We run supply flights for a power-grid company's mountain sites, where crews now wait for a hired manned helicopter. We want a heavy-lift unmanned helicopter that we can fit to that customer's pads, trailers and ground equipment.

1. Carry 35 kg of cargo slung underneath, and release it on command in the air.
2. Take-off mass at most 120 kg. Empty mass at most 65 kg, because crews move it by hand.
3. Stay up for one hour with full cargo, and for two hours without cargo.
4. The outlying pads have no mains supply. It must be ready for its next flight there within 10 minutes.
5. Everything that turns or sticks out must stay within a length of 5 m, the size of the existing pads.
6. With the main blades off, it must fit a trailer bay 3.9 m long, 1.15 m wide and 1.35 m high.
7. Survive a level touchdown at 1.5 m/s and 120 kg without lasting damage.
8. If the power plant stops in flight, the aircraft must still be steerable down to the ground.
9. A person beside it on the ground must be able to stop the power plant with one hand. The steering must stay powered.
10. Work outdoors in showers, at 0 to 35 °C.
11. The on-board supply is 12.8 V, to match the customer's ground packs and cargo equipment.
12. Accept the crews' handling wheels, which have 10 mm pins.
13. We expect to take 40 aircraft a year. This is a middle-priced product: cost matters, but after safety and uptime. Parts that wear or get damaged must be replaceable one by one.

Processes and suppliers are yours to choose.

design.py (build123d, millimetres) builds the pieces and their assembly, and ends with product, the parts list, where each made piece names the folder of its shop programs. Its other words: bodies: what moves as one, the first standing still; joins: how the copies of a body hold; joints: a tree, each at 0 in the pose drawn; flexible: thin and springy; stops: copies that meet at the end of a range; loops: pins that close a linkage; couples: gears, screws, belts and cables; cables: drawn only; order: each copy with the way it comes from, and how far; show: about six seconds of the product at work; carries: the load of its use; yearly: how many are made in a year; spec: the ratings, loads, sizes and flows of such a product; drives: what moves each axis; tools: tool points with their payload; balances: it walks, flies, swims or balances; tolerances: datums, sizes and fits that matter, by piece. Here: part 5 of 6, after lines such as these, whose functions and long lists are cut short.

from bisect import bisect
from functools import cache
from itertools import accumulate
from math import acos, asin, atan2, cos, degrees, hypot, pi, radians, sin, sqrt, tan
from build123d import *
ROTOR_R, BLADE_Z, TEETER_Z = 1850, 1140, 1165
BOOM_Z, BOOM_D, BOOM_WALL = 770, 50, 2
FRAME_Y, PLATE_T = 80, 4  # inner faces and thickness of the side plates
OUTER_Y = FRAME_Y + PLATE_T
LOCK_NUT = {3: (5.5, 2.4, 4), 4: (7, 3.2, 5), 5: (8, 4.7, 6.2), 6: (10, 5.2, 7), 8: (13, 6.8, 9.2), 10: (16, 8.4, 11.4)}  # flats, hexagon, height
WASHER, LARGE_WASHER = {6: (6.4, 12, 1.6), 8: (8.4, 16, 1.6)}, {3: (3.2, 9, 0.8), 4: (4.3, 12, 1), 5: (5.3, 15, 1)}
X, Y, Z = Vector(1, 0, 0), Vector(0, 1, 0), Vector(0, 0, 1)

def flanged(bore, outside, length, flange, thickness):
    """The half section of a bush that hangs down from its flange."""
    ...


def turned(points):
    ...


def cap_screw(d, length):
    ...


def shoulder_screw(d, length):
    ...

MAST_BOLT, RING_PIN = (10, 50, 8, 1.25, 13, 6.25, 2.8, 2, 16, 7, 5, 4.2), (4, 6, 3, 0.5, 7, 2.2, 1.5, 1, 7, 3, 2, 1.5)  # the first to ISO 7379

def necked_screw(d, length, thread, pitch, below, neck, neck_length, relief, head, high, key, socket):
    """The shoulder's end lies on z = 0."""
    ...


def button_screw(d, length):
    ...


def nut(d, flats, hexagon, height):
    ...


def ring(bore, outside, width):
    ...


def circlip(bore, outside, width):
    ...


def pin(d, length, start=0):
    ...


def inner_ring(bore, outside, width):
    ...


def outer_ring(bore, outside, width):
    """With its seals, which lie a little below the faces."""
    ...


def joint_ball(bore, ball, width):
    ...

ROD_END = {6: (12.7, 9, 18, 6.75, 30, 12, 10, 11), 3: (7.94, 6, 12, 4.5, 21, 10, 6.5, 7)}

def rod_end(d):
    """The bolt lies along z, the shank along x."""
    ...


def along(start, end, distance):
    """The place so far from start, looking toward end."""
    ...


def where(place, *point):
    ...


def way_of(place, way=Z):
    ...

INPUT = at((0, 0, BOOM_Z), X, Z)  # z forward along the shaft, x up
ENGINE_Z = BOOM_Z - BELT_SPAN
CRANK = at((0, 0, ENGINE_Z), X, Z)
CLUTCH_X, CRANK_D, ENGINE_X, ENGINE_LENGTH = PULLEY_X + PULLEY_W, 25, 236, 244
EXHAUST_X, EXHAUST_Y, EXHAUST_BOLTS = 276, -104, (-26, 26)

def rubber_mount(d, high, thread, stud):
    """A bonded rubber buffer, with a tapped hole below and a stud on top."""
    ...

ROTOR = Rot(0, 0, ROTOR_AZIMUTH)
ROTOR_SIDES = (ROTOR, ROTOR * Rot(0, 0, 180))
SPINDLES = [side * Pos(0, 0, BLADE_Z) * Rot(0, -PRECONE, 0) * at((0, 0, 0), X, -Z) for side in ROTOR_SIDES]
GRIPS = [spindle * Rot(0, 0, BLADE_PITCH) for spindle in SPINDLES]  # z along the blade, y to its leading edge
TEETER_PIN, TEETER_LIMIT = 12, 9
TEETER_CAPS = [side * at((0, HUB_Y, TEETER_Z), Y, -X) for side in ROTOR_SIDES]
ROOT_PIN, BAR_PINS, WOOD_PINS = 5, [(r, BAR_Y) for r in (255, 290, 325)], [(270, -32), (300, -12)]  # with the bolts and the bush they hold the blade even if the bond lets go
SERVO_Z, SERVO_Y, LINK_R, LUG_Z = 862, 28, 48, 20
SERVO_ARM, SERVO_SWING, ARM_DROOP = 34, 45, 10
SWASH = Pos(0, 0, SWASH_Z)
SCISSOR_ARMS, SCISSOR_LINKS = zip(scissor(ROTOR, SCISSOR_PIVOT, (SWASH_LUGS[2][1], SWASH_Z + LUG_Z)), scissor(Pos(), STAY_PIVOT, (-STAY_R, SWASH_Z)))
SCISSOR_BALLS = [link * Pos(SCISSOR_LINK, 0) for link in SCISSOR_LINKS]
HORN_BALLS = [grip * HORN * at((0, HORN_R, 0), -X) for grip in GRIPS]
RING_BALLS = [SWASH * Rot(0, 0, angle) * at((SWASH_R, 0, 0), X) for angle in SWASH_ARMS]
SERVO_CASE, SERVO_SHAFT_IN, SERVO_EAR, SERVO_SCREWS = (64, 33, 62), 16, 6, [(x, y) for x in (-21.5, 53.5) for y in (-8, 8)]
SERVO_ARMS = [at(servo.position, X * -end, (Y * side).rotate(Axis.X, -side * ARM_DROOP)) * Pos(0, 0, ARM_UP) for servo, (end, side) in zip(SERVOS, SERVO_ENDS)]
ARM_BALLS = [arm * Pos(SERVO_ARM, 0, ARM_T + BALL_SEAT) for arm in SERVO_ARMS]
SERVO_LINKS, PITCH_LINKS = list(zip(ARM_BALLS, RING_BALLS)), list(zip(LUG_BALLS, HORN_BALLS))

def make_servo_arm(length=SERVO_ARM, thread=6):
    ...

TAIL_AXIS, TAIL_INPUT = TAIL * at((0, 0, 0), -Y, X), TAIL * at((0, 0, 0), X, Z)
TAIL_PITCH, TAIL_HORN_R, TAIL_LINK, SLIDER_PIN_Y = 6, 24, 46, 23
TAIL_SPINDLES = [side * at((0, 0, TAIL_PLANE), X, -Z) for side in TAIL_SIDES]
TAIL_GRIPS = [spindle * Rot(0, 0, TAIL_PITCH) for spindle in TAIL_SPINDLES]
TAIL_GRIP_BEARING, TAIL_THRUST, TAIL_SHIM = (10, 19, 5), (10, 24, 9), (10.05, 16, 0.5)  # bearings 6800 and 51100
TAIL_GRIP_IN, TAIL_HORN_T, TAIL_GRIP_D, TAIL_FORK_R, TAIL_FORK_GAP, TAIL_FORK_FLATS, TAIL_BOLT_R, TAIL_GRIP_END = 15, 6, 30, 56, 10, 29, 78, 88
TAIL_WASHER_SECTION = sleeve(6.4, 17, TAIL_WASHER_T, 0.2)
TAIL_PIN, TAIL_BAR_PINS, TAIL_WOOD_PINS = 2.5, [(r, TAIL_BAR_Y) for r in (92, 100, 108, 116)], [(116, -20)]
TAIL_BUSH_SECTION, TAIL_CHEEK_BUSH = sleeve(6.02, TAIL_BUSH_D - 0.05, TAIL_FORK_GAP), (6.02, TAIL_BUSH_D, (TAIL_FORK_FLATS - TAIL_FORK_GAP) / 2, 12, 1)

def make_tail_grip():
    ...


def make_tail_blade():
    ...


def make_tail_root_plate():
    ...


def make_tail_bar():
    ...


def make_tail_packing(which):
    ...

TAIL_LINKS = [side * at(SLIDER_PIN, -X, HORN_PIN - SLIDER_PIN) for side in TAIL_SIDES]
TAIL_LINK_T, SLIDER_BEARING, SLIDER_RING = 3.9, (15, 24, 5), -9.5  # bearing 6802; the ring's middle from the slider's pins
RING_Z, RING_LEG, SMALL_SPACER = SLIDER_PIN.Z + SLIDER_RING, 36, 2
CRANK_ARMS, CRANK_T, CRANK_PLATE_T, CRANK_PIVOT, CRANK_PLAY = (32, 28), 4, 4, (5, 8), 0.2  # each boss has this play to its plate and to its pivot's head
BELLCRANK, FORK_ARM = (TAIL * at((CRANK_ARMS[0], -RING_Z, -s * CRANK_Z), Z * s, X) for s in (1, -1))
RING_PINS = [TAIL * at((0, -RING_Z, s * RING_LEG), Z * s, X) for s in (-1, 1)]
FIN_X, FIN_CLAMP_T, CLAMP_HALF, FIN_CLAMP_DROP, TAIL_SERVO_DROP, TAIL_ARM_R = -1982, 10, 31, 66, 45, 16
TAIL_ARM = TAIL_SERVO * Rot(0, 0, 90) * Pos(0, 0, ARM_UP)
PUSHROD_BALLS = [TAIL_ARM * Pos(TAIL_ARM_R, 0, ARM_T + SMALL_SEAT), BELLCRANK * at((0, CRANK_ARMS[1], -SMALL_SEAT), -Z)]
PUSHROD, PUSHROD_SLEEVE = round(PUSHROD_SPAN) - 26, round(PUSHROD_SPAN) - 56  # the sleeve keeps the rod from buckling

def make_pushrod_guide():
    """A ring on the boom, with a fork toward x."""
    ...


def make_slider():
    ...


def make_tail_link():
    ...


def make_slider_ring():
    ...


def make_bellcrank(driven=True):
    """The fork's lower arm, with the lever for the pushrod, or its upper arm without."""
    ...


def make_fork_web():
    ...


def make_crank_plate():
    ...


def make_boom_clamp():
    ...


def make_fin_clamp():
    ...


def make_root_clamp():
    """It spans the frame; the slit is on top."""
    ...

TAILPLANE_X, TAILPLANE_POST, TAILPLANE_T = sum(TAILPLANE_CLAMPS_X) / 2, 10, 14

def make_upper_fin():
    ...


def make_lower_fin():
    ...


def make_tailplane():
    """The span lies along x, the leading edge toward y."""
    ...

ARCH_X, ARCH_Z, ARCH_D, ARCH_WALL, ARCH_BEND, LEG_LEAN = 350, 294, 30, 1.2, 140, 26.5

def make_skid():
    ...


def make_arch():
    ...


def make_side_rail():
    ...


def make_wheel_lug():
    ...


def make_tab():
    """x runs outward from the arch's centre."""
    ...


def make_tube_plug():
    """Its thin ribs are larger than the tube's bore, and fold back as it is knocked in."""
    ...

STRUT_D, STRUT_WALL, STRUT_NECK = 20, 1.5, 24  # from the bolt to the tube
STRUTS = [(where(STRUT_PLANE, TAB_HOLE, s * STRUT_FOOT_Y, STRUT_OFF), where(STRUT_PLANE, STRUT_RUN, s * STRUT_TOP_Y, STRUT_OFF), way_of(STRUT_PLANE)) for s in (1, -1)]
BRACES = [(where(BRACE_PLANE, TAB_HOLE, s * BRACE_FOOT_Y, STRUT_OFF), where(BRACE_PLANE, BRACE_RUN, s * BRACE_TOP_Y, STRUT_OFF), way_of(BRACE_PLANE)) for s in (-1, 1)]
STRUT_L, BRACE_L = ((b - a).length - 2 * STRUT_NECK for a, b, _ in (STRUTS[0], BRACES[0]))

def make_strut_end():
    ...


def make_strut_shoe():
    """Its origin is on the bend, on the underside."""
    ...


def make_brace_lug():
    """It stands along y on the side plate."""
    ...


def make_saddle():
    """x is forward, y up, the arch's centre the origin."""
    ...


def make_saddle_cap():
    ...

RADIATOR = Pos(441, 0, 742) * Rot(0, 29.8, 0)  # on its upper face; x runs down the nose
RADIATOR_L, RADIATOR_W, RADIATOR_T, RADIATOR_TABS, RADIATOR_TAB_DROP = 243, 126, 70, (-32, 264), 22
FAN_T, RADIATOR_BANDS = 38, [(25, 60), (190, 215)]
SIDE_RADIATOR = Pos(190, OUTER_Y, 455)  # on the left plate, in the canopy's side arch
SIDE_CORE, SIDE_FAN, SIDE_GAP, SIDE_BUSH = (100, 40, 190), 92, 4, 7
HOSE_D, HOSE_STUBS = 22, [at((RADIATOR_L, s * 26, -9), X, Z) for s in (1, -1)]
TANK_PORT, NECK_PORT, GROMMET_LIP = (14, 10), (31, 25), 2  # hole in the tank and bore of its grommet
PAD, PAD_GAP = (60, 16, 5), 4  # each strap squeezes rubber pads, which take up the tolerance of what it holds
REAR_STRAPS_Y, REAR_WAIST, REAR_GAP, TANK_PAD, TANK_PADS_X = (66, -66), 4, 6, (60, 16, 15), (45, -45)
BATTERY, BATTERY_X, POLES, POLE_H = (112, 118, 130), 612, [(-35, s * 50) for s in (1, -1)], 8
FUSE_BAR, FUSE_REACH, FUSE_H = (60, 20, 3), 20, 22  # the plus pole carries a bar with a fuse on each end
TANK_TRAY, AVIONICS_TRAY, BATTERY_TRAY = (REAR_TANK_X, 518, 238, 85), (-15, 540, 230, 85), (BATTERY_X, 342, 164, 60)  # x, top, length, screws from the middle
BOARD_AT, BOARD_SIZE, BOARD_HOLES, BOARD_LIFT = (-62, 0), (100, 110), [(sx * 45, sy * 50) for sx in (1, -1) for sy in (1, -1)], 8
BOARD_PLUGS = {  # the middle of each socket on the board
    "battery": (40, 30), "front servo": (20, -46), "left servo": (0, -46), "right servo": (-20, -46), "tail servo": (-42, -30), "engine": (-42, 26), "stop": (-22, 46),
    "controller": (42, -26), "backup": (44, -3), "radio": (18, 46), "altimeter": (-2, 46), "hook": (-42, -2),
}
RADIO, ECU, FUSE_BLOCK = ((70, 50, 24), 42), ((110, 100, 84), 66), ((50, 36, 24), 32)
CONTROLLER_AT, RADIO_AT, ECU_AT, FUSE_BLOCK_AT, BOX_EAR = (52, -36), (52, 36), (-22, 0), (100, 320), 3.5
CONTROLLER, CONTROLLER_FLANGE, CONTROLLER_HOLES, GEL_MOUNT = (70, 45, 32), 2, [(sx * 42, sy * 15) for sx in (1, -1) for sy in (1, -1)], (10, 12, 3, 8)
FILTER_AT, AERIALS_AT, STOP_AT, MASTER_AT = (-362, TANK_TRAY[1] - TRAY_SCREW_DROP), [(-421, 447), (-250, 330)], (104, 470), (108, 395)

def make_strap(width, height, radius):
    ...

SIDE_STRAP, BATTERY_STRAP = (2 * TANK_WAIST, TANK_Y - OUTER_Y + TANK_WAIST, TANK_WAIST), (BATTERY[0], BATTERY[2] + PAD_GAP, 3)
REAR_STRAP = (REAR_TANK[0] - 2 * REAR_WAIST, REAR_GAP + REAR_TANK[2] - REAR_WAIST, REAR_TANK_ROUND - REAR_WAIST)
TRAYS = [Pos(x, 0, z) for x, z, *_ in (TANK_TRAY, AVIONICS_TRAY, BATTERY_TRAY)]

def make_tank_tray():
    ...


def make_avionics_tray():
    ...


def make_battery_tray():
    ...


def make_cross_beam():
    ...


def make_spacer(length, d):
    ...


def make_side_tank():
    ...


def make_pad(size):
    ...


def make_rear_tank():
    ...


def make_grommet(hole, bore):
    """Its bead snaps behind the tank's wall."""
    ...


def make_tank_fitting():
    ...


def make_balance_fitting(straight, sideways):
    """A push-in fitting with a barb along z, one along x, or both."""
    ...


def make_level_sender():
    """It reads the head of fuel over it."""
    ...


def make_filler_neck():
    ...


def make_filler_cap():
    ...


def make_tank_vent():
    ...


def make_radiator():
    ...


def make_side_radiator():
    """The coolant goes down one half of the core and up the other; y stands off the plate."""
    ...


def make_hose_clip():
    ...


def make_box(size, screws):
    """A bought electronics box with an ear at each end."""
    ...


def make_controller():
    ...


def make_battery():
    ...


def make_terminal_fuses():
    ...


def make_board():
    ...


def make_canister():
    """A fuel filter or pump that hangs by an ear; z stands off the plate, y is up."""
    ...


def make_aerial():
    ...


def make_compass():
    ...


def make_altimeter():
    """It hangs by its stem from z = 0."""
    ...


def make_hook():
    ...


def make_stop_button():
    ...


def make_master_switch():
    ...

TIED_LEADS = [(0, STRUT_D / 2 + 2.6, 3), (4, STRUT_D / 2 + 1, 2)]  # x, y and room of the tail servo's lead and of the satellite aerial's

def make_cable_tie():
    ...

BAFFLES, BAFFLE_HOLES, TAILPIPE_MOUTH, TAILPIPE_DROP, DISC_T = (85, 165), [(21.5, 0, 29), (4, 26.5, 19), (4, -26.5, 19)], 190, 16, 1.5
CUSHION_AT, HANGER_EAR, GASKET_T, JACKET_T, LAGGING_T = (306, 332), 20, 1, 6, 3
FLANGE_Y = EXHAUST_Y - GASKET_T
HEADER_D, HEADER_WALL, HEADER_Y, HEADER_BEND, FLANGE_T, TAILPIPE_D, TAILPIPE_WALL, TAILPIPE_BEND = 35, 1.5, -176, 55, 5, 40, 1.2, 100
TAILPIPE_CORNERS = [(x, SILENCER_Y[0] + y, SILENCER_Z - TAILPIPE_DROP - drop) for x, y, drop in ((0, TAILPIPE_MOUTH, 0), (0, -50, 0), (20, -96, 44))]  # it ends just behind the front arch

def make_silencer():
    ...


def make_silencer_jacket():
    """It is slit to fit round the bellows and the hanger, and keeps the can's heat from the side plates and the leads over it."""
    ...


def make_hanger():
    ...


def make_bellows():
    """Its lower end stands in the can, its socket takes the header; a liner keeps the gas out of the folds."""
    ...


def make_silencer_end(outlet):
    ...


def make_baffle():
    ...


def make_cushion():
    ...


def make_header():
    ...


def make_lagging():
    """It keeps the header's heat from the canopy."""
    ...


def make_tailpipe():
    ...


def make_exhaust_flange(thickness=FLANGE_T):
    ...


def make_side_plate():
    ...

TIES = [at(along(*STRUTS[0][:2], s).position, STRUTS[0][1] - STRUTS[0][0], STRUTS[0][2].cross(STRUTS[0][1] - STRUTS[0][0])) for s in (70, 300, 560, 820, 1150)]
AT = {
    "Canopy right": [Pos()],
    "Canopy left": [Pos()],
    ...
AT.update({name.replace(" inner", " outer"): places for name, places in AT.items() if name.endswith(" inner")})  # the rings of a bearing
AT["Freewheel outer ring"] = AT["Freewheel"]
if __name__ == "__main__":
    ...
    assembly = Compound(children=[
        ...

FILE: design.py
        *[place * nut(8, *LOCK_NUT[8]) for place in AT["Tail hub nut"]],  # Tail hub nut
        *[place * inner_ring(*TAIL_GRIP_BEARING) for place in AT["Tail grip bearing inner"]],  # Tail grip bearing inner
        *[place * outer_ring(*TAIL_GRIP_BEARING) for place in AT["Tail grip bearing outer"]],  # Tail grip bearing outer
        *[place * ring(11, TAIL_THRUST[1], 6.3) for place in AT["Tail thrust housing washer"]],  # Tail thrust housing washer
        *[place * ring(*TAIL_THRUST[:2], 2.7) for place in AT["Tail thrust shaft washer"]],  # Tail thrust shaft washer
        *[place * ring(*TAIL_SHIM) for place in AT["Tail shim"]],  # Tail shim
        *[place * turned(TAIL_WASHER_SECTION) for place in AT["Tail washer"]],  # Tail washer
        *[place * cap_screw(6, 12) for place in AT["Tail spindle screw"]],  # Tail spindle screw
        *[place * make_tail_grip() for place in AT["Tail grip"]],  # Tail grip
        *[place * make_tail_blade() for place in AT["Tail blade"]],  # Tail blade
        *[place * make_tail_root_plate() for place in AT["Tail root plate"]],  # Tail root plate
        *[place * make_tail_bar() for place in AT["Tail bar"]],  # Tail bar
        *[place * make_tail_packing(0) for place in AT["Upper tail packing"]],  # Upper tail packing
        *[place * make_tail_packing(1) for place in AT["Lower tail packing"]],  # Lower tail packing
        *[place * pin(TAIL_PIN, TAIL_FORK_GAP) for place in AT["Tail root pin"]],  # Tail root pin
        *[place * turned(TAIL_BUSH_SECTION) for place in AT["Tail blade bush"]],  # Tail blade bush
        *[place * turned(flanged(*TAIL_CHEEK_BUSH)) for place in AT["Tail cheek bush"]],  # Tail cheek bush
        *[place * shoulder_screw(6, 30) for place in AT["Tail blade bolt"]],  # Tail blade bolt
        *[place * nut(5, *LOCK_NUT[5]) for place in AT["Tail blade nut"]],  # Tail blade nut
        *[place * make_slider() for place in AT["Pitch slider"]],  # Pitch slider
        *[place * inner_ring(*SLIDER_BEARING) for place in AT["Slider bearing inner"]],  # Slider bearing inner
        *[place * outer_ring(*SLIDER_BEARING) for place in AT["Slider bearing outer"]],  # Slider bearing outer
        *[place * circlip(14.3, 18, 1) for place in AT["Slider circlip"]],  # Slider circlip
        *[place * make_slider_ring() for place in AT["Slider ring"]],  # Slider ring
        *[place * ring(*LARGE_WASHER[3]) for place in AT["Slider keeper"]],  # Slider keeper
        *[place * button_screw(3, 6) for place in AT["Slider keeper screw"]],  # Slider keeper screw
        *[place * make_tail_link() for place in AT["Tail link"]],  # Tail link
        *[place * shoulder_screw(4, 4) for place in AT["Tail link screw"]],  # Tail link screw
        *[place * make_crank_plate() for place in AT["Crank plate"]],  # Crank plate
        *[place * button_screw(4, 10) for place in AT["Crank plate screw"]],  # Crank plate screw
        *[place * make_bellcrank() for place in AT["Bellcrank"]],  # Bellcrank
        *[place * make_bellcrank(False) for place in AT["Fork arm"]],  # Fork arm
        *[place * make_fork_web() for place in AT["Fork web"]],  # Fork web
        *[place * cap_screw(3, 12) for place in AT["Web screw"]],  # Web screw
        *[place * necked_screw(*RING_PIN) for place in AT["Ring pin"]],  # Ring pin
        *[place * shoulder_screw(*CRANK_PIVOT) for place in AT["Crank pivot"]],  # Crank pivot
        *[place * nut(4, 7, 2, 2) for place in AT["Crank pivot nut"]],  # Crank pivot nut
        *[place * rod_end(3) for place in AT["Small rod end"]],  # Small rod end
        *[place * joint_ball(3, *ROD_END[3][:2]) for place in AT["Small rod end ball"]],  # Small rod end ball
        *[place * ring(3.1, 5, SMALL_SPACER) for place in AT["Small spacer"]],  # Small spacer
        *[place * cap_screw(3, 12) for place in AT["Small link bolt"]],  # Small link bolt
        *[place * pin(3, PUSHROD) for place in AT["Pushrod"]],  # Pushrod
        *[place * ring(3.1, 6, PUSHROD_SLEEVE) for place in AT["Pushrod sleeve"]],  # Pushrod sleeve
        *[place * nut(3, 5.5, 1.5, 1.5) for place in AT["Pushrod nut"]],  # Pushrod nut
        *[place * make_pushrod_guide() for place in AT["Pushrod guide"]],  # Pushrod guide
        *[place * make_servo_arm(TAIL_ARM_R, 3) for place in AT["Tail servo arm"]],  # Tail servo arm
        *[place * make_boom_clamp() for place in AT["Boom clamp"]],  # Boom clamp
        *[place * cap_screw(5, 20) for place in AT["Boom clamp screw"]],  # Boom clamp screw
        *[place * make_fin_clamp() for place in AT["Fin clamp"]],  # Fin clamp
        *[place * cap_screw(4, 20) for place in AT["Fin clamp screw"]],  # Fin clamp screw

        *[place * make_root_clamp() for place in AT["Root clamp"]],  # Root clamp
        *[place * cap_screw(6, 20) for place in AT["Root clamp screw"]],  # Root clamp screw
        *[place * make_upper_fin() for place in AT["Upper fin"]],  # Upper fin
        *[place * make_lower_fin() for place in AT["Lower fin"]],  # Lower fin
        *[place * button_screw(4, 16) for place in AT["Fin screw"]],  # Fin screw
        *[place * make_tailplane() for place in AT["Tailplane"]],  # Tailplane
        *[place * ring(5.3, 10, TAILPLANE_POST) for place in AT["Tailplane post"]],  # Tailplane post
        *[place * ring(*LARGE_WASHER[5]) for place in AT["Tailplane washer"]],  # Tailplane washer
        *[place * button_screw(5, 35) for place in AT["Tailplane screw"]],  # Tailplane screw
        *[place * make_skid() for place in AT["Skid"]],  # Skid
        *[place * make_arch() for place in AT["Arch"]],  # Arch
        *[place * make_side_rail() for place in AT["Side rail"]],  # Side rail
        *[place * make_wheel_lug() for place in AT["Wheel lug"]],  # Wheel lug
        *[place * make_tab() for place in AT["Tab"]],  # Tab
        *[place * make_tube_plug() for place in AT["Skid plug"]],  # Skid plug
        *[place * ring(STRUT_D - 2 * STRUT_WALL, STRUT_D, STRUT_L) for place in AT["Strut"]],  # Strut
        *[place * ring(STRUT_D - 2 * STRUT_WALL, STRUT_D, BRACE_L) for place in AT["Brace"]],  # Brace
        *[place * make_strut_end() for place in AT["Strut end"]],  # Strut end
        *[place * cap_screw(6, 20) for place in AT["Foot bolt"]],  # Foot bolt
        *[place * nut(6, *LOCK_NUT[6]) for place in AT["Foot nut"]],  # Foot nut
        *[place * cap_screw(6, 20) for place in AT["Strut screw"]],  # Strut screw
        *[place * nut(6, *LOCK_NUT[6]) for place in AT["Strut nut"]],  # Strut nut
        *[place * cap_screw(6, 20) for place in AT["Brace screw"]],  # Brace screw
        *[place * make_strut_shoe() for place in AT["Strut shoe"]],  # Strut shoe
        *[place * cap_screw(5, 12) for place in AT["Shoe screw"]],  # Shoe screw
        *[place * make_brace_lug() for place in AT["Brace lug"]],  # Brace lug
        *[place * button_screw(5, 12) for place in AT["Brace lug screw"]],  # Brace lug screw
        *[place * make_saddle() for place in AT["Saddle"]],  # Saddle
        *[place * make_saddle_cap() for place in AT["Saddle cap"]],  # Saddle cap
        *[place * cap_screw(6, 25) for place in AT["Saddle screw"]],  # Saddle screw
        *[place * make_side_plate() for place in AT["Side plate"]],  # Side plate
        *[place * cap_screw(8, 16) for place in AT["Case screw"]],  # Case screw
        *[place * button_screw(6, 16) for place in AT["Frame screw"]],  # Frame screw
        *[place * button_screw(5, 16) for place in AT["Tray screw"]],  # Tray screw
        *[place * nut(5, *LOCK_NUT[5]) for place in AT["Tray nut"]],  # Tray nut
        *[place * make_cross_beam() for place in AT["Cross beam"]],  # Cross beam
        *[place * make_spacer(2 * FRAME_Y, 14) for place in AT["Frame spacer"]],  # Frame spacer
        *[place * make_tank_tray() for place in AT["Tank tray"]],  # Tank tray
        *[place * make_avionics_tray() for place in AT["Avionics tray"]],  # Avionics tray
        *[place * make_battery_tray() for place in AT["Battery tray"]],  # Battery tray
        *[place * cap_screw(8, 22) for place in AT["Mount screw"]],  # Mount screw
        *[place * rubber_mount(30, 20, 8, 20) for place in AT["Radiator mount"]],  # Radiator mount
        *[place * make_radiator() for place in AT["Radiator"]],  # Radiator
        *[place * nut(8, *LOCK_NUT[8]) for place in AT["Radiator nut"]],  # Radiator nut
        *[place * make_hose_clip() for place in AT["Hose clip"]],  # Hose clip
        *[place * make_side_radiator() for place in AT["Side radiator"]],  # Side radiator
        *[place * button_screw(5, 20) for place in AT["Side radiator screw"]],  # Side radiator screw
        *[place * nut(5, *LOCK_NUT[5]) for place in AT["Side radiator nut"]],  # Side radiator nut
        *[place * make_side_tank() for place in AT["Side tank"]],  # Side tank
        *[place * make_pad(PAD) for place in AT["Rubber pad"]],  # Rubber pad
        *[place * make_strap(*SIDE_STRAP) for place in AT["Side strap"]],  # Side strap
        *[place * button_screw(5, 14) for place in AT["Side strap screw"]],  # Side strap screw
        *[place * nut(5, *LOCK_NUT[5]) for place in AT["Side strap nut"]],  # Side strap nut
        *[place * make_rear_tank() for place in AT["Rear tank"]],  # Rear tank
        *[place * make_pad(TANK_PAD) for place in AT["Tank pad"]],  # Tank pad
        *[place * make_strap(*REAR_STRAP) for place in AT["Rear strap"]],  # Rear strap
        *[place * make_strap(*BATTERY_STRAP) for place in AT["Battery strap"]],  # Battery strap
        *[place * button_screw(5, 12) for place in AT["Strap screw"]],  # Strap screw
        *[place * nut(5, *LOCK_NUT[5]) for place in AT["Strap nut"]],  # Strap nut
        *[place * make_grommet(*TANK_PORT) for place in AT["Port grommet"]],  # Port grommet
        *[place * make_grommet(*NECK_PORT) for place in AT["Neck grommet"]],  # Neck grommet
        *[place * make_tank_fitting() for place in AT["Tank fitting"]],  # Tank fitting
        *[place * make_level_sender() for place in AT["Level sender"]],  # Level sender
        *[place * make_balance_fitting(True, True) for place in AT["Balance tee"]],  # Balance tee
        *[place * make_balance_fitting(True, False) for place in AT["Balance fitting"]],  # Balance fitting
        *[place * make_balance_fitting(False, True) for place in AT["Balance elbow"]],  # Balance elbow
        *[place * make_filler_neck() for place in AT["Filler neck"]],  # Filler neck
        *[place * make_filler_cap() for place in AT["Filler cap"]],  # Filler cap
        *[place * make_tank_vent() for place in AT["Tank vent"]],  # Tank vent
        *[place * make_canister() for place in AT["Fuel filter"]],  # Fuel filter
        *[place * make_canister() for place in AT["Fuel pump"]],  # Fuel pump
        *[place * button_screw(5, 18) for place in AT["Canister screw"]],  # Canister screw
        *[place * nut(5, *LOCK_NUT[5]) for place in AT["Canister nut"]],  # Canister nut
        *[place * make_battery() for place in AT["Battery"]],  # Battery
        *[place * make_terminal_fuses() for place in AT["Terminal fuses"]],  # Terminal fuses
        *[place * cap_screw(6, 12) for place in AT["Pole screw"]],  # Pole screw
        *[place * make_board() for place in AT["Distribution board"]],  # Distribution board
        *[place * ring(3.2, 6, BOARD_LIFT) for place in AT["Board spacer"]],  # Board spacer
        *[place * cap_screw(3, 14) for place in AT["Board screw"]],  # Board screw
        *[place * make_controller() for place in AT["Flight controller"]],  # Flight controller
        *[place * rubber_mount(*GEL_MOUNT) for place in AT["Gel mount"]],  # Gel mount
        *[place * cap_screw(3, 6) for place in AT["Gel mount screw"]],  # Gel mount screw
        *[place * nut(3, *LOCK_NUT[3]) for place in AT["Gel mount nut"]],  # Gel mount nut
        *[place * make_box(*RADIO) for place in AT["Data radio"]],  # Data radio
        *[place * make_box(*ECU) for place in AT["Engine controller"]],  # Engine controller
        *[place * button_screw(4, 14) for place in AT["Box screw"]],  # Box screw
        *[place * turned([(0, 0), (2, 0), (2, 14, 0.4), (0, 14)]) for place in AT["Box stud"]],  # Box stud
        *[place * nut(4, *LOCK_NUT[4]) for place in AT["Box nut"]],  # Box nut
        *[place * make_box(*FUSE_BLOCK) for place in AT["Fuse block"]],  # Fuse block
        *[place * button_screw(4, 14) for place in AT["Fuse block screw"]],  # Fuse block screw
        *[place * nut(4, *LOCK_NUT[4]) for place in AT["Fuse block nut"]],  # Fuse block nut
        *[place * make_aerial() for place in AT["Aerial"]],  # Aerial
        *[place * nut(6, 10, 3, 3) for place in AT["Aerial nut"]],  # Aerial nut
        *[place * make_compass() for place in AT["Compass"]],  # Compass
        *[place * button_screw(5, 10) for place in AT["Compass screw"]],  # Compass screw
        *[place * turned([(0, 0), (11, 0), (11, 8), (22, 8, 1), (22, 24, 3), (0, 24)]) for place in AT["Satellite aerial"]],  # Satellite aerial
        *[place * make_altimeter() for place in AT["Altimeter"]],  # Altimeter
        *[place * cap_screw(6, 30) for place in AT["Altimeter screw"]],  # Altimeter screw
        *[place * make_hook() for place in AT["Cargo hook"]],  # Cargo hook
        *[place * cap_screw(8, 30) for place in AT["Hook screw"]],  # Hook screw
        *[place * make_stop_button() for place in AT["Stop button"]],  # Stop button
        *[place * nut(22, 26, 2.5, 2.5) for place in AT["Stop button nut"]],  # Stop button nut
        *[place * make_master_switch() for place in AT["Master switch"]],  # Master switch
        *[place * nut(22, 26, 2.5, 2.5) for place in AT["Master switch nut"]],  # Master switch nut
        *[place * make_cable_tie() for place in AT["Cable tie"]],  # Cable tie
        *[place * make_silencer() for place in AT["Silencer"]],  # Silencer
        *[place * make_silencer_end(False) for place in AT["Silencer end"]],  # Silencer end
        *[place * make_silencer_end(True) for place in AT["Silencer outlet"]],  # Silencer outlet
        *[place * make_baffle() for place in AT["Silencer baffle"]],  # Silencer baffle
        *[place * make_hanger() for place in AT["Silencer hanger"]],  # Silencer hanger
        *[place * make_silencer_jacket() for place in AT["Silencer jacket"]],  # Silencer jacket
        *[place * make_cushion() for place in AT["Silencer cushion"]],  # Silencer cushion
        *[place * button_screw(6, 10) for place in AT["Cushion screw"]],  # Cushion screw
        *[place * button_screw(6, 8) for place in AT["Hanger screw"]],  # Hanger screw
        *[place * make_header() for place in AT["Header pipe"]],  # Header pipe
        *[place * make_bellows() for place in AT["Bellows"]],  # Bellows
        *[place * make_lagging() for place in AT["Lagging"]],  # Lagging
        *[place * make_tailpipe() for place in AT["Tailpipe"]],  # Tailpipe
        *[place * make_exhaust_flange() for place in AT["Exhaust flange"]],  # Exhaust flange
        *[place * make_exhaust_flange(GASKET_T) for place in AT["Exhaust gasket"]],  # Exhaust gasket
        *[place * cap_screw(6, 16) for place in AT["Exhaust screw"]],  # Exhaust screw
    ])


# ---- The product
def every(*names):
    """The copies of these pieces; a name with a number is that one copy."""
    return [copy for name in names for copy in ([f"{name}-{k + 1}" for k in range(len(AT[name]))] if name in AT else [name])]


def some(name, *numbers):
    return [f"{name}-{k}" for k in numbers]


def share(n, *names):
    """The copies of these pieces that belong to the first or the second blade."""
    return [copy for name in names for half in [len(AT[name]) // 2] for copy in every(name)[(n - 1) * half:n * half]]


def place_of(copy):
    name, number = copy.rsplit("-", 1)
    return AT[name][int(number) - 1]


def xyz(vector):
    return [round(v, 5) for v in vector]


def joined(how, first, second):
    """Each copy of the first with its copy of the second; fewer of the second are shared out in turn."""
    first, second = (every(*([names] if isinstance(names, str) else names)) for names in (first, second))
    return [[copy, second[k * len(second) // len(first)], how] for k, copy in enumerate(first)]


def joint(name, kind, on, place, limits=None, way=Z, **more):
    return {"name": name, "type": kind, "on": on, "moves": name, "at": xyz(place.position), "axis": xyz(way_of(place, way)), **({"range": limits} if limits else {}), **more}


def rod_swing(angle):
    """A link swings about its bolt, and twists as far as its ball links allow."""
    return {"tilt": [-angle, angle], "lean": [-angle, angle], "turn": [-8, 8]}


def loop(first, second, place, kind="ball"):
    return {"between": [first, second], "at": xyz(place.position), "axis": xyz(way_of(place)), **({"type": kind} if kind else {})}


def put(*names, way=Z, travel=60):
    return [{"put": every(*names), "from": xyz(Vector(way)), "travel": travel}]


def fit(*names, way=Z, travel=60):
    """Each copy comes in along an axis of its own, as a screw does."""
    steps = {}
    for copy in every(*names):
        steps.setdefault(tuple(xyz(way_of(place_of(copy), way))), []).append(copy)
    return [{"put": copies, "from": list(way), "travel": travel} for way, copies in steps.items()]


def fit_each(*names, way=Z, travel=60):
    return [step for name in names for step in fit(name, way=way, travel=travel)]


def bearing(name, number=1, way=Z, travel=60):
    return fit(f"{name} inner-{number}", f"{name} outer-{number}", way=way, travel=travel)


def built(name, steps, way, travel, then=None):
    """A group that is built aside and then put in; then: a further move on its way out."""
    step = {"put": [f"@{name}"], "path": [xyz(Vector(way) * travel), xyz(then)]} if then else put(f"@{name}", way=way, travel=travel)[0]
    return [{"group": name, "steps": steps}, step]


def cable(d, finish, *points):
    points = [Vector(p) for p in points]
    ways = [(b - p).normalized() + (p - a).normalized() if a is not p and b is not p else b - a for a, p, b in zip([points[0], *points], points, [*points[1:], points[-1]])]
    return {"d": d, "finish": finish, "through": [["airframe", xyz(p), xyz(way.normalized())] for p, way in zip(points, ways)]}


def side_screws(name, side, travel=60):
    count = len(AT[name]) // 2
    return fit(*some(name, *range(1 + side * count, 1 + (side + 1) * count)), travel=travel)


def from_inside(name, numbers, *way_out):
    """Nuts that are brought in between the side plates, from below or from behind."""
    return [{"put": [copy], "path": [xyz(way_of(place_of(copy)) * 14), *map(xyz, way_out)]} for copy in some(name, *numbers)]


def frame_side(side):
    """A side plate with what is screwed to it from inside; 0 is the left."""
    n, out = side + 1, Y * (1 - 2 * side)
    return built(("left side", "right side")[side], [
        *put(f"Side plate-{n}"), *fit(f"Rear canopy post-{n}", f"Canopy post-{n}", f"Low canopy post-{n}"), *fit(*some("Post screw", n, n + 2, n + 4)),
        *put(f"Brace lug-{n}", way=out), *fit(*some("Brace lug screw", 2 * n - 1, 2 * n)),
        *fit_each(f"Silencer cushion-{n}", f"Cushion screw-{n}"),
        *([*fit_each("Fuse block", "Fuse block screw", "Fuse block nut"), *put("Side radiator", way=Y), *fit_each("Side radiator screw", "Side radiator nut")] if side == 0 else [])], out, 60, Z * 900)


def link(k):
    """A rod with a lock nut and a rod end at each end: three servo links, then two pitch links."""
    rod, ends = (f"Servo stud-{k + 1}" if k < 3 else f"Pitch rod-{k - 2}"), (2 * k + 1, 2 * k + 2)
    return [*put(rod), *fit(*some("Link nut", *ends), way=-Z), *(step for n in ends for step in put(f"Rod end-{n}", f"Rod end ball-{n}", way=way_of(place_of(f"Rod end-{n}"), -X)))]


def servo(k):
    n = k + 1
    return [*fit(f"Servo-{n}", f"Servo shaft-{n}", travel=90), *fit(*some("Servo screw", *range(4 * k + 1, 4 * k + 5))), *fit_each(f"Servo arm-{n}", f"Arm screw-{n}", f"Ball spacer-{2 * k + 1}"),
            *built(f"servo link {n}", link(k), way_of(ARM_BALLS[k]), 40), *fit_each(f"Ball spacer-{2 * k + 11}", f"Link bolt-{2 * k + 1}")]


def scissor_steps(n):
    return [*fit(f"Scissor arm-{n}", way=X), *fit_each(f"Scissor bolt-{n}", f"Scissor nut-{n}"),
            *built(f"scissor link {n}", [*put(f"Scissor link-{n}"), *fit(f"Scissor race-{n}", f"Scissor ball-{n}")], way_of(SCISSOR_LINKS[n - 1], X), 30), *fit_each(f"Scissor bolt-{n + 2}", f"Scissor nut-{n + 2}")]


def grip(n):
    return [*fit_each(f"Spindle-{n}", f"Spindle pin-{n}", f"Stop ring-{n}", travel=100), *bearing("Root bearing", n, travel=100), *fit(f"Blade grip-{n}", travel=100), *fit(f"Thrust housing washer-{n}", f"Thrust shaft washer-{n}", travel=130),
            *fit_each(f"Thrust ring-{n}", f"Grip shim-{n}", travel=130), *bearing("Grip bearing", n, travel=130), *fit_each(f"Spindle washer-{n}", f"Spindle screw-{n}", travel=130),
            *fit(*share(n, "Cheek bush"), travel=20), *fit(f"Pitch horn-{n}", way=Y), *fit(*share(n, "Horn screw"))]


def with_plates(n, blade, inlays, plate, *through):
    """A blade with what is let into its underside, its two plates, and what goes through them."""
    return [*put(f"{blade}-{n}"), *fit_each(*share(n, *inlays), way=-Z), *fit(f"{plate}-{2 * n - 1}"), *fit(f"{plate}-{2 * n}", way=-Z), *(step for name in through for step in fit(*share(n, name)))]


def main_blade(n):
    return built(f"blade {n}", with_plates(n, "Main blade", ("Balance bar", "Bar packing"), "Root plate", "Blade bush", "Root pin", "Root bolt", "Root nut"), way_of(GRIPS[n - 1]), 80)


def tail_grip(n):
    return [*bearing("Tail grip bearing", 2 * n - 1), *fit(f"Tail grip-{n}"), *bearing("Tail grip bearing", 2 * n), *fit(f"Tail thrust housing washer-{n}", f"Tail thrust shaft washer-{n}"),
            *fit_each(f"Tail shim-{n}", f"Tail washer-{n}", f"Tail spindle screw-{n}"), *fit(*share(n, "Tail cheek bush"), travel=20),
            *built(f"tail blade {n}", with_plates(n, "Tail blade", ("Upper tail packing", "Tail bar", "Lower tail packing"), "Tail root plate", "Tail blade bush", "Tail root pin"), way_of(TAIL_GRIPS[n - 1]), 60), *fit_each(f"Tail blade bolt-{n}", f"Tail blade nut-{n}")]


def tank(name, n, ports, *fittings):
    """A tank with its grommets, and what is pushed into them."""
    return [*put(name), *fit(*some("Port grommet", *ports), *some("Neck grommet", n, n + 3)), *fit(*fittings)]


def strut(name, n, first):
    a, b, up = (STRUTS + BRACES)[first // 2]
    return [*put(f"{name}-{n}"), *fit(*some("Strut end", first, first + 1), way=-Z)], up


LEG = Vector(0, sin(radians(LEG_LEAN)), -cos(radians(LEG_LEAN)))
LANDING_GEAR = [
    *put("Arch-1"), *put("Side rail", way=X), *put("Arch-2", way=X), *put("Skid-1", way=LEG), *put("Skid-2", way=(0, -LEG.Y, LEG.Z)), *put("Wheel lug"), *fit("Tab", way=X), *fit("Skid plug"),
    *put("Saddle"), *put("Saddle cap", way=-Z), *fit("Saddle screw"),
]
GEARBOX = [
    *put("Gearbox case"), *fit("Cover dowel"),
    *built("cartridge", [*put("Input shaft"), *fit("Pinion shim", travel=130), *bearing("Input bearing", 1, way=-Z, travel=130), *fit_each("Input cartridge", "Cone spacer", travel=130), *bearing("Input bearing", 2, travel=100),
                         *fit_each("Sleeve O-ring", "Seal sleeve", "Front seal", travel=100), *fit("Cartridge O-ring", way=-Z, travel=230)], X, 240),
    *fit("Cartridge screw"), *bearing("Rear bearing", way=-Z), *fit("Rear seal", way=-Z),
    *built("mast", [*put("Mast"), *put("Crown gear", way=-Z), *fit_each("Crown dowel", "Crown screw"), *fit_each("Mast shim", "Gearbox cover", travel=330), *bearing("Mast bearing", 1, travel=330), *fit_each("Mast spacer", "Tower spacer", travel=330),
                    *bearing("Mast bearing", 2, travel=300), *put("Mast tower", travel=330), *fit("Tower screw"), *put("Mast nut", travel=300), {"put": every("Cover O-ring"), "from": [0, 0, -1], "travel": 60}], Z, 60),
    *fit_each("Cover screw", "Drain plug", "Sight glass", "Oil filler", "Speed pickup"), *fit("Coupling key-1", "Freewheel key", way=X),
    *built("freewheel pulley", [*put("Large pulley"), *fit("Pulley circlip-1", way=-Z), *fit("Pulley key"), *(step for n in (1, 2) for step in fit(f"Freewheel-{n}", f"Freewheel outer ring-{n}")), *fit("Pulley circlip-2")], X, 60), *fit_each("End washer-1", "End screw-1"),
    *built("front servo", [*put("Front bracket"), *servo(0)], Z, 320), *built("rear servos", [*put("Rear bracket"), *servo(1), *servo(2)], Z, 320), *fit("Bracket screw"),
    *built("stay", [*put("Stay block"), *scissor_steps(2)], -X, 80), *fit("Stay screw"),
    *built("swashplate", [*put("Swash inner ring"), *put("Swash race-1", way=-Z), *built("ball", [*put("Swash ball"), *put("Swash liner")], -Z, 60), *put("Swash race-2", way=-Z), *put("Race clip", way=-Z),
                         *bearing("Swash bearing", way=-Z), *put("Swash circlip", way=-Z), *put("Swash outer ring", way=-Z),
                         *fit_each("Keeper washer", "Keeper screw", travel=30)], Z, 220),
    *put("Scissor spacer-2", travel=30), *fit("Scissor screw-2"), *put(*some("Ball spacer", 2, 4, 6), travel=30), *fit(*some("Ball spacer", 12, 14, 16)), *fit(*some("Link bolt", 2, 4, 6)),
]
ENGINE = [*put("Engine", "Engine shaft"), *fit("Clutch", "Clutch drum", way=-Z), *fit_each("Small pulley", "Pulley flange", way=-Z), *fit_each("Pulley washer", "Pulley screw", "End washer-2", "End screw-2")]
EXHAUST_FLOW = {"of": "gas", "bar": 0.3, "in": [EXHAUST_X, FLANGE_Y - FLANGE_T, ENGINE_Z], "out": list(Vector(TAILPIPE_CORNERS[-1]) + (EXHAUST_X, 4, 4)), "bore": 26}
EXHAUST = [
    *put("Silencer"), *put("Silencer end", way=Y), *built("silencer core", [*put("Tailpipe"), *put("Silencer outlet", "Silencer baffle", way=Y, travel=TAILPIPE_MOUTH + 10)], -Y, TAILPIPE_MOUTH + 10),
    *put("Silencer hanger"), *put("Bellows"), *put("Header pipe"), *put("Exhaust flange", way=Y), *put("Exhaust gasket", way=Y), *({"put": every(name), "in_place": "wound"} for name in ("Silencer jacket", "Lagging")),
]
TAIL_DRIVE = [  # it is coupled up on the bench, and pushed into the boom from behind
    *put("Drive tube"), *(step for n in (3, 2, 1) for step in built(f"carrier {n}", [
        *put(f"Bearing carrier-{n}"), *bearing("Carrier bearing", n, way=-Z), *fit(f"Carrier circlip-{n}", way=-Z), *fit(*some("Carrier O-ring", 2 * n - 1, 2 * n))], X, 1600)),
    *fit("Coupling", way=-Z), *fit("Coupling pin"),
    *built("tail input", [*put("Boom plug"), *bearing("Tail bearing", 2, way=-Z), *bearing("Tail bearing", 3), *fit("Tail input shaft", way=-Z, travel=120), *fit_each("Gear shim-1", "Tail wheel", way=-Z), *fit("Gear pin-1"), *fit("Tail circlip"),
                          *fit("Coupling key-2", way=X)], -X, 120),
]
BOOM = [
    *put("Boom"), *put("Boom clamp-3", way=X, travel=560), *put("Boom clamp-2", way=-X, travel=720), *put("Boom clamp-1", way=-X, travel=640), *put("Fin clamp-2", way=-X, travel=400), *put("Fin clamp-1", way=-X, travel=400),
    *fit_each("Boom clamp screw", "Fin clamp screw"), *put("Pushrod guide", way=-X, travel=200), *built("tail drive", TAIL_DRIVE, -X, 2250),
    *built("tail case", [*put("Tail case"), *bearing("Far bearing", travel=70), *put("Crank plate-1", way=-Z), *put("Crank plate-2"), *fit("Crank plate screw", "Grease plug")], -X, 80), *fit("Boom screw"),
    *built("tail shaft", [*put("Tail shaft"), *fit("Tail pinion", travel=130), *fit("Gear pin-2"), *fit("Gear shim-2", travel=110), *bearing("Tail bearing", 1, travel=110), *fit("Tail cover", travel=110)], -Y, 80), *fit("Tail cover screw"),
    *built("slider", [*put("Pitch slider"), *built("ring and bearing", [*put("Slider ring"), *bearing("Slider bearing", way=-Z)], Y, 30), *fit("Slider circlip", way=-Z), *fit_each("Slider keeper", "Slider keeper screw")], -Y, 110),
    *built("fork", [*put("Fork web"), *fit("Bellcrank", "Fork arm", way=-Z), *fit("Web screw")], -Y, 110), *fit("Crank pivot"), *fit("Crank pivot nut", travel=12), *fit("Ring pin"),
    *built("tail rotor", [*put("Tail hub"), *tail_grip(1), *tail_grip(2)], -Y, 50), *fit_each("Tail hub pin", "Tail hub nut"), *fit_each("Tail link", "Tail link screw", travel=12),
    *fit("Servo-4", "Servo shaft-4", travel=80), *fit("Tail servo screw"), *fit_each("Tail servo arm", "Arm screw-4"), *fit(*some("Small spacer", 1, 2)),
    *built("pushrod", [*put("Pushrod"), *fit("Pushrod sleeve", travel=PUSHROD), *fit("Pushrod nut", way=-Z), *(step for n in (1, 2) for step in put(f"Small rod end-{n}", f"Small rod end ball-{n}", way=way_of(place_of(f"Small rod end-{n}"), -X)))], (0, -1, -1), 40),
    *fit(*some("Small link bolt", 1, 2)), *fit("Upper fin", "Lower fin"), *fit("Fin screw"), *put("Tailplane post"), *put(*some("Tailplane washer", 1, 2, 3, 4)), *put("Tailplane"),
    *put(*some("Tailplane washer", 5, 6, 7, 8)), *fit_each("Tailplane screw", "Satellite aerial", "Compass", "Compass screw"),
    *put("Strut shoe", way=-Z), *fit("Shoe screw"),
]
HEAD = [
    *put("Head post"), *put("Scissor collar", way=-Z), *fit("Collar screw"), *put("Teeter damper", travel=70), *put("Hub", travel=90), *fit("Teeter pin", travel=90),
    *(step for n in (1, 2) for step in built(f"teeter cap {n}", [*put(f"Teeter bush-{n}"), *fit_each(f"Teeter liner-{n}", f"Teeter seal-{n}", way=-Z)], way_of(TEETER_CAPS[n - 1]), 60)),
    *fit_each("Teeter screw", "Grease screw", "Head cap", "Cap screw"),
    *grip(1), *grip(2), *scissor_steps(1),
]
ORDER = [
    *built("landing gear", LANDING_GEAR, Z, 10), *frame_side(0),
    *built("gearbox", GEARBOX, -Y, 260), *put("Cross beam", "Frame spacer", "Root clamp", way=-Y, travel=200),
    *built("tank tray", [*put("Tank tray"), *put("Box stud"), *put("Engine controller", way=-Z), *fit(*some("Box nut", 3, 4)), *put("Tank pad"),
                         *built("rear tank", tank("Rear tank", 3, [], "Tank vent-2"), Z, 60), *fit("Balance elbow"), *put("Rear strap", travel=200), *fit(*some("Strap screw", 1, 2, 3, 4)), *fit(*some("Strap nut", 1, 2, 3, 4))], -Y, 260),
    *built("avionics", [*put("Avionics tray"), *fit_each("Board spacer", "Distribution board", "Board screw", "Data radio", "Box screw"), *fit(*some("Box nut", 1, 2)),
                        *put("Gel mount"), *fit_each("Gel mount nut", "Flight controller", "Gel mount screw")], -Y, 200),
    *built("battery", [*put("Battery tray"), *put(*some("Rubber pad", 5, 6)), *fit("Battery"), *built("padded strap", [*put("Battery strap"), *put("Rubber pad-7", way=-Z, travel=160)], Z, 140), *fit(*some("Strap screw", 5, 6)), *fit(*some("Strap nut", 5, 6)),
                       *fit_each("Terminal fuses", "Pole screw")], -Y, 200),
    *side_screws("Case screw", 0), *side_screws("Frame screw", 0), *side_screws("Tray screw", 0), *side_screws("Tray nut", 0, 12),
    *put("Altimeter", way=-Z), *fit("Altimeter screw"), *put("Cargo hook", way=-Z), *fit("Hook screw"),
    *fit_each("Engine pillar", "Belt shim"), *built("engine", ENGINE, Z, 9, Y * -300),
    {"put": every("Belt"), "in_place": "wound"}, *fit("Engine screw", travel=140),  # the endless belt is slipped over both pulleys while the engine is still lifted; the screws draw it taut
    *fit_each("Radiator mount", "Mount screw", "Stop button", "Stop button nut", "Master switch", "Master switch nut"),
    *frame_side(1), *side_screws("Case screw", 1), *side_screws("Frame screw", 1), *side_screws("Tray screw", 1), *side_screws("Tray nut", 1, 12),
    *built("exhaust", EXHAUST, -Z, 40, Y * -440), *fit("Exhaust screw", "Hanger screw"), *fit_each("Radiator", "Radiator nut", travel=160), *fit("Hose clip", travel=25),
    *built("boom", BOOM, -X, 480), *fit("Root clamp screw"),
    *(step for n in (1, 2) for steps, up in [strut("Strut", n, 2 * n - 1)] for step in built(f"strut {n}", steps, Y * (2 * n - 3), 80)),
    *(step for n in (1, 2) for steps, up in [strut("Brace", n, 2 * n + 3)] for step in built(f"brace {n}", steps, up, 40)),
    *put("Strut nut-1", way=-Y), *put("Strut nut-2", way=Y), *fit_each("Foot bolt", "Foot nut", "Strut screw", "Brace screw", travel=25), {"put": every("Cable tie"), "in_place": "tied"},
    *fit(*some("Rubber pad", 1, 2, 3, 4)), *built("right tank", tank("Side tank-1", 1, [1, 2], *some("Tank fitting", 1, 2), "Balance tee", "Filler neck"), -Y, 200),
    *built("left tank", tank("Side tank-2", 2, [3, 4], "Tank fitting-3", "Level sender", "Balance fitting", "Tank vent-1"), Y, 200),
    *fit("Side strap", travel=160), *fit("Side strap screw"), *fit("Fuel filter", "Fuel pump", "Aerial"), *fit("Canister screw"),
    *from_inside("Canister nut", (1, 2), Z * -14, X * -200), *from_inside("Aerial nut", (1, 2), Z * -200), *from_inside("Side strap nut", (1, 2, 5, 6), Z * -160),
    *from_inside("Side strap nut", (3, 7), X * 80, Z * -330), *from_inside("Side strap nut", (4, 8), X * -35, Z * -330),
    *built("head", HEAD, Z, 180), *fit_each("Mast bolt", "Mast bolt washer", "Mast bolt nut", travel=70), *put("Scissor spacer-1", way=way_of(ROTOR, X), travel=20), *fit("Scissor screw-1"),
    *fit(*some("Ball spacer", 7, 8, 9, 10), travel=10), *(step for k in (3, 4) for step in built(f"pitch link {k - 2}", link(k), way_of(ROTOR_SIDES[k - 3], Y), 60)),
    *fit(*some("Ball spacer", 17, 18, 19, 20), travel=22), *fit(*some("Link bolt", 7, 8, 9, 10), travel=27),
    *built("right canopy", [*put("Canopy right"), *put("Spine joiner", "Brow joiner", "Nose joiner", way=Y, travel=40), *fit("Joiner insert", travel=10)], -Y, 260),
    *put("Canopy left", way=Y, travel=260), *fit_each("Joiner washer", "Joiner screw", travel=15), *fit_each("Canopy washer", "Canopy screw", "Filler cap"),
    *main_blade(1), *main_blade(2), *fit_each("Blade bolt", "Blade nut", travel=80),
]

JOINS = [
    *(join for arch in ("Arch-1", "Arch-2") for name in ("Skid", "Side rail") for join in joined("weld", name, arch)), *joined("weld", "Wheel lug", "Skid"), *joined("weld", "Tab", "Arch-1"), *joined("press", "Skid plug", "Skid"),
    *joined("weld", ["Silencer end", "Silencer outlet", "Silencer hanger", "Bellows"], "Silencer"), *joined("weld", "Header pipe", "Bellows"), *joined("weld", ["Silencer outlet", "Silencer baffle"], "Tailpipe"), *joined("weld", "Exhaust flange", "Header pipe"),
    *joined("glue", "Strut end", ["Strut", "Brace"]), *joined("glue", "Satellite aerial", "Tailplane"), *joined("glue", "Pushrod sleeve", "Pushrod"), *joined("glue", "Pushrod guide", "Boom"),
    *joined("glue", ["Spine joiner", "Brow joiner", "Nose joiner"], "Canopy right"), *joined("press", "Joiner insert", [*["Spine joiner"] * 4, *["Brow joiner"] * 3, *["Nose joiner"] * 3]),
    *(join for name in ("Blade bush", "Root plate", "Balance bar", "Root pin") for join in joined("glue", name, "Main blade")), *joined("glue", "Bar packing", "Balance bar"),
    *(join for name in ("Tail blade bush", "Tail root plate", "Tail bar", some("Tail root pin", 5, 10)) for join in joined("glue", name, "Tail blade")),
    *(join for pins, plate in (("Root pin", "Root plate"), ("Tail root pin", "Tail root plate")) for first in (1, 2) for join in joined("press", pins, some(plate, first, first + 2))),
    *([pin, f"{bar}-{n}", "press"] for pins, bar, places in (("Root pin", "Balance bar", BAR_PINS), ("Tail root pin", "Tail bar", TAIL_BAR_PINS)) for n in (1, 2) for pin in share(n, pins)[:len(places)]),
    *(join for name, plates in (("Upper tail packing", (1, 3)), ("Lower tail packing", (2, 4))) for other in ("Tail bar", some("Tail root plate", *plates)) for join in joined("glue", name, other)),
    *joined("press", "Cheek bush", "Blade grip"), *joined("press", "Tail cheek bush", "Tail grip"),
    *joined("clamp", ["Boom clamp", "Fin clamp", "Root clamp"], "Boom"), *joined("clamp", "Saddle cap", ["Arch-2", "Arch-1"]), *joined("clamp", "Hose clip", "Radiator"), *joined("tie", "Cable tie", "Strut-1"),
    *joined("glue", some("Rubber pad", *range(1, 7)), ["Side plate-2", "Side plate-1", "Battery tray"]), *joined("glue", "Tank pad", "Tank tray"), *joined("glue", "Rubber pad-7", "Battery strap"), *joined("press", "Box stud", "Tank tray"),
    *joined("snap", "Port grommet", "Side tank"), *joined("snap", "Neck grommet", ["Side tank", "Rear tank"] * 2), *joined("snap", ["Tank fitting", "Level sender"], "Port grommet"),
    *joined("snap", ["Filler neck", "Tank vent", "Balance tee", "Balance fitting", "Balance elbow"], "Neck grommet"),
    *joined("press", "Crown dowel", "Mast"), *joined("press", "Crown dowel", "Crown gear"), *joined("press", "Mast bearing inner", "Mast"), *joined("press", "Mast bearing outer", "Mast tower"),
    *joined("press", ["Input bearing inner", "Rear bearing inner", "Freewheel"], "Input shaft"), *joined("press", "Freewheel outer ring", "Large pulley"), *joined("press", "Cover dowel", "Gearbox case"),
    *joined("press", ["Input bearing outer", "Front seal"], "Input cartridge"), *joined("press", ["Rear bearing outer", "Rear seal"], "Gearbox case"),
    *joined("press", ["Teeter pin", "Teeter damper"], "Head post"), *joined("press", "Teeter liner", "Teeter bush"), *joined("press", "Spindle pin", "Hub"), *joined("press", "Root bearing inner", "Spindle"), *joined("press", "Root bearing outer", "Blade grip"), *joined("press", "Grip bearing outer", "Blade grip"),
    *joined("press", "Tail grip bearing outer", "Tail grip"),
    *joined("press", "Swash liner", "Swash ball"), *joined("press", "Swash bearing inner", "Swash inner ring"), *joined("press", "Swash bearing outer", "Swash outer ring"), *joined("press", "Scissor race", "Scissor link"),
    *joined("press", "Carrier bearing outer", "Bearing carrier"), *joined("press", "Carrier O-ring", "Boom"), *joined("glue", "Carrier bearing inner", "Drive tube"), *joined("press", "Coupling pin", "Coupling"),
    *joined("press", "Tail bearing outer", ["Tail cover", "Boom plug", "Boom plug"]), *joined("press", "Tail bearing inner", ["Tail shaft", "Tail input shaft", "Tail input shaft"]),
    *joined("press", "Far bearing outer", "Tail case"), *joined("press", "Gear pin", ["Tail input shaft", "Tail shaft"]), *joined("press", "Tail hub pin", "Tail hub"),
    *joined("press", "Slider bearing inner", "Pitch slider"), *joined("press", "Slider bearing outer", "Slider ring"),
]

TAIL_SERVO_SWING, SWASH_TILT = 22, 11  # the blades get -3 to 13 degrees of collective pitch with 6 of cyclic, the tail blades -10 to 22
ARM_SENSES = [round(way_of(place, Y).Z) for place in SERVO_ARMS]  # the way that each swash servo turns to lift
JOINTS = [
    joint("main rotor", "hinge", "airframe", Pos(0, 0, BOOM_Z)), joint("input shaft", "hinge", "airframe", INPUT), joint("engine shaft", "hinge", "airframe", CRANK), joint("tail rotor", "hinge", "airframe", TAIL_AXIS),
    joint("clutch drum", "hinge", "engine shaft", CRANK, holds_by=["Clutch-1", "Clutch drum-1"]),  # it slips while the engine idles
    joint("freewheel", "hinge", "input shaft", INPUT, holds_by=["Freewheel-1", "Freewheel outer ring-1"]),  # it slips in autorotation
    joint("hub", "hinge", "main rotor", ROTOR * Pos(0, 0, TEETER_Z), [-TEETER_LIMIT, TEETER_LIMIT], Y),
    *(joint(f"grip {k + 1}", "hinge", "hub", place, [-10, 18]) for k, place in enumerate(SPINDLES)),
    joint("swash ball", "slide", "main rotor", SWASH, [-6, 18]), joint("inner ring", "ball", "swash ball", SWASH, [-SWASH_TILT, SWASH_TILT]), joint("outer ring", "hinge", "inner ring", SWASH),
    *(joint(f"scissor arm {k + 1}", "hinge", on, SCISSOR_ARMS[k]) for k, on in enumerate(("main rotor", "airframe"))),
    *(joint(f"scissor link {k + 1}", "hinge", f"scissor arm {k + 1}", place) for k, place in enumerate(SCISSOR_LINKS)),
    *(joint(f"servo arm {k + 1}", "hinge", "airframe", place, sorted(ARM_SENSES[k] * (ARM_DROOP + s * SERVO_SWING) for s in (-1, 1))) for k, place in enumerate(SERVO_ARMS)),
    *(joint(f"servo link {k + 1}", "ball", f"servo arm {k + 1}", along(a.position, b.position, 0), rod_swing(SERVO_SWING + ARM_DROOP + 10)) for k, (a, b) in enumerate(SERVO_LINKS)),
    *(joint(f"pitch link {k + 1}", "ball", "inner ring", along(a.position, b.position, 0), rod_swing(12)) for k, (a, b) in enumerate(PITCH_LINKS)),
    *(joint(f"tail grip {k + 1}", "hinge", "tail rotor", place, [-18, 18]) for k, place in enumerate(TAIL_SPINDLES)),
    joint("tail slider", "slide", "tail rotor", TAIL_AXIS * Pos(0, 0, RING_Z), [-7.2, 7.2]), joint("slider ring", "hinge", "tail slider", TAIL_AXIS * Pos(0, 0, RING_Z)),
    *(joint(f"tail link {k + 1}", "hinge", "tail slider", place) for k, place in enumerate(TAIL_LINKS)),
    joint("bellcrank", "hinge", "airframe", BELLCRANK), joint("tail servo arm", "hinge", "airframe", TAIL_ARM, [-TAIL_SERVO_SWING, TAIL_SERVO_SWING]),
    joint("pushrod", "ball", "tail servo arm", along(*(ball.position for ball in PUSHROD_BALLS), 0), rod_swing(24)),
]
LOOPS = [
    *(loop(f"servo link {k + 1}", "outer ring", place) for k, place in enumerate(RING_BALLS)), *(loop(f"pitch link {k + 1}", f"grip {k + 1}", place) for k, place in enumerate(HORN_BALLS)),
    loop("scissor link 1", "inner ring", SCISSOR_BALLS[0]), loop("scissor link 2", "outer ring", SCISSOR_BALLS[1]),
    *(loop(f"tail link {k + 1}", f"tail grip {k + 1}", place * Pos(TAIL_LINK, 0), None) for k, place in enumerate(TAIL_LINKS)),
    *({**loop("bellcrank", "slider ring", pin * Pos(0, 0, RING_PIN[1] / 2), "slot"), "along": xyz(X)} for pin in RING_PINS), loop("pushrod", "bellcrank", PUSHROD_BALLS[1]),
]


def flying(rotor, teeter, lifts, pedal):
    arms = {f"servo arm {k + 1}": lift * sense for k, (lift, sense) in enumerate(zip(lifts, ARM_SENSES))}
    links = {f"{name}.turn": 0 for name in ("servo link 1", "servo link 2", "servo link 3", "pitch link 1", "pitch link 2", "pushrod")}
    return {"move": {"main rotor": rotor, "hub": teeter, **arms, "tail servo arm": pedal, **links}, "seconds": 1.2, "steady": True}


def plug(name, dy=0):
    """A lead's first two points: its socket on the board, and straight above."""
    x, y = BOARD_PLUGS[name]
    return [where(AT["Distribution board"][0], x, y + dy, z) for z in (8, 34)]


def hose_end(k):
    """A coolant hose's last points, up through the nose to its stub."""
    y = HOSE_STUBS[k].position.Y
    return [(720, y, 526), (718, y, 562), *(where(RADIATOR * HOSE_STUBS[k], 0, 0, z) for z in (50, 30))]

def along_strut(k):
    """The way of one of the two tail leads under the ties."""
    x, y, _ = TIED_LEADS[k]
    return [where(TIES[0], x, y + 5, -30), *(where(tie, x, y, z) for tie in TIES for z in (-6, 10)), where(TIES[-1], x, y + 3, 45)]


LOOM_WAY = [Vector(p) for p in ((-148, -30, 596), (-176, -20, 556), (-184, -14, 480), (-204, -26, 414), (-262, -82, 378), (-330, -130, 352), (-372, -172, 344))]
MINUS_POLE = where(TRAYS[2], *POLES[1], BATTERY[2] + POLE_H)
STARTER_FUSE, MAIN_FUSE = (where(AT["Terminal fuses"][0], s * FUSE_REACH, 0, FUSE_H) for s in (-1, 1))
FAN_PLUS, FAN_MINUS = (where(RADIATOR, x, y, -RADIATOR_T - FAN_T) for x, y in ((61, 12), (182, -12)))
SIDE_FAN_PLUS, SIDE_FAN_MINUS = (where(SIDE_RADIATOR, x, SIDE_GAP, z) for x, z in ((-42, -84), (42, 84)))
BARBS, VENTS = ([where(place, 0, 0, 20) for place in AT[name]] for name in ("Tank fitting", "Tank vent"))
FILTER_IN, FILTER_OUT, PUMP_IN, PUMP_OUT = (where(AT[name][0], x, -81, 15.5) for name, x in (("Fuel filter", 7), ("Fuel filter", -7), ("Fuel pump", 7), ("Fuel pump", -7)))
CONTROLLER_TOP, SWITCH_Y, FUSES_Y = AVIONICS_TRAY[1] + GEL_MOUNT[1] + CONTROLLER[2], OUTER_Y - 40, FRAME_Y - FUSE_BLOCK[0][2]
# Rails. 12.8 V: the battery (18 Ah), with two fuses on its plus pole: 200 A for the starter's stud, and 60 A for the 10 mm2 lead to the master switch (50 A breaker).
# Behind the master switch, the fuse block feeds the nose radiator's fans (15 A, 20 A fuse) and the side radiator's (6 A, 10 A fuse), and takes the charge regulator in the engine controller (35 A, 40 A fuse).
# Each radiator has a red feed, and a black return to the battery's minus pole. The board and the engine have their returns there too.
# Behind the master switch too, the board has a fuse for each load: 7.5 A for each servo, engine controller 10 A, radio 3 A, hook and altimeter 5 A, and 2 A for each of the converters U1 and U2.
# 5 V: U1 and U2 give 2 A each, by a lead each, to the flight controller's two inputs. Either carries the 1.1 A of flight controller, compass, satellite aerial, speed pickup and level sender alone.
# The four servos (3 A running, 6 A stalled) have their drivers and position sensors inside; the flight controller's pulses reach them through the board.
# The engine controller drives ignition, throttle servo, starter relay and fuel pump; the stop button opens its supply, so that engine and pump stop and the servos still steer.
# In flight the throttle signal starts and stops the engine by radio. The hook's coil is switched by Q1. Speed pickup, level sender, compass, satellite aerial and radio plug into the flight controller.
CABLES = [
    cable(6, "red rubber", MAIN_FUSE, (594, 60, 514), (572, 71, 522), (510, 71, 566), (450, 71, 602), (200, 70, 602), (146, 62, 575), (138, 34, 490), (120, 0, 440), (111, -2, 408), (108, 18, 392), (MASTER_AT[0], SWITCH_Y, MASTER_AT[1] - 4)),
    cable(6, "red rubber", *plug("battery", 5), (0, 48, 606), (90, 44, 606), (120, 38, 560), (123, 26, 460), (113, 22, 414), (MASTER_AT[0], SWITCH_Y, MASTER_AT[1] + 4)),
    cable(6, "red rubber", (MASTER_AT[0] - 5, SWITCH_Y, MASTER_AT[1]), (100, 20, 380), (100, 18, 345), (100, 36, 324), (FUSE_BLOCK_AT[0], FUSES_Y, FUSE_BLOCK_AT[1])),  # master switch to fuse block
    cable(6, "red rubber", (FUSE_BLOCK_AT[0] - 16, FUSES_Y, FUSE_BLOCK_AT[1]), (80, 34, 326), (64, 24, 372), (30, 24, 424), (-100, 16, 430), (-220, 10, 444), (-295, 8, 452)),  # charging lead
    cable(4, "red rubber", (FUSE_BLOCK_AT[0] + 16, FUSES_Y, FUSE_BLOCK_AT[1] + 6), (120, 42, 332), (138, 48, 380), (142, 62, 500), (146, 70, 566), (170, 64, 598), (210, 64, 612), (380, 40, 616), (420, 20, 608), FAN_PLUS),  # nose fans
    cable(4, "black rubber", FAN_MINUS, (542, -18, 542), (554, -38, 516), (570, -46, 498), MINUS_POLE),
    cable(3, "red rubber", (FUSE_BLOCK_AT[0] + 16, FUSES_Y, FUSE_BLOCK_AT[1] - 6), (122, 44, 316), (142, 54, 346), (148, 72, 368), SIDE_FAN_PLUS),  # side fans
    cable(3, "black rubber", SIDE_FAN_MINUS, (234, 72, 544), (256, 40, 576), (310, -20, 598), (380, -58, 596), (450, -62, 590), (505, -62, 556), (552, -60, 514), (573, -54, 496), MINUS_POLE),
    cable(6, "black rubber", *plug("battery", -5), (0, -10, 612), (150, -66, 602), (450, -71, 602), (510, -71, 566), (556, -70, 516), (574, -58, 498), MINUS_POLE),
    cable(7, "red rubber", STARTER_FUSE, (548, 50, 516), (524, 51, 526), (486, 52, 536), (450, 52, ENGINE_Z + 76)),  # starter
    cable(7, "black rubber", MINUS_POLE, (552, -50, 500), (480, -50, 498), (438, -50, ENGINE_Z + 20)),  # engine earth
    cable(10, "black rubber", (-295, -25, 455), (-200, -40, 450), (0, -58, 440), (150, -63, 446), (ENGINE_X, -62, ENGINE_Z - 20)),  # generator, throttle, starter relay, sensors
    *(cable(4, "green rubber", (-308, -50, 474 - k), (-298, -82, 470 - k), (-262, -100, 456 - k), (-215, -94, 424 - k), (-185, -68, 412 - k), (0, -68, 414 - k), (130, -68, 414 - k), (190, -84, 440 - k), (225, -135, 510 + k),
            (x - 20, -150, ENGINE_Z + 50 + k), (x, -120, ENGINE_Z + 44)) for k, x in ((0, 304), (8, 326))),  # ignition
    cable(7, "black rubber", *plug("engine"), (-150, 26, 600), (-188, 26, 560), (-200, 26, 500), (-235, 26, 474), (-295, 26, 470)),
    cable(3, "black rubber", (-320, 50, 466), (-320, 84, 466), (-332, 99, 466), (-347, 99.5, 466)),  # fuel pump
    cable(4, "black rubber", *plug("stop"), (-125, 50, 596), (-156, 54, 570), (-150, 50, 510), (0, 26, 500), (70, 18, 488), (100, 24, 472), (STOP_AT[0], SWITCH_Y, STOP_AT[1])),
    cable(5, "black rubber", *plug("front servo"), (-30, -10, 650), (80, 55, 708), (112, 62, 760), (120, 60, SERVO_Z - SERVO_CASE[1] / 2)),
    *(cable(5, "black rubber", *plug(name), (-100, s * 20 - 20, 660), (-106, s * 44, 740), (-104, s * 44, SERVO_Z - SERVO_CASE[1] / 2)) for name, s in (("left servo", 1), ("right servo", -1))),
    cable(5, "black rubber", *plug("tail servo"), *LOOM_WAY, *along_strut(0), (-1660, -42, 722), (-1760, -12, 722), (-1900, 42, 724),
          (-1962, 46, 725), (-1980, SERVO_CASE[2] - CLAMP_HALF - SERVO_EAR, BOOM_Z - TAIL_SERVO_DROP)),  # tail servo
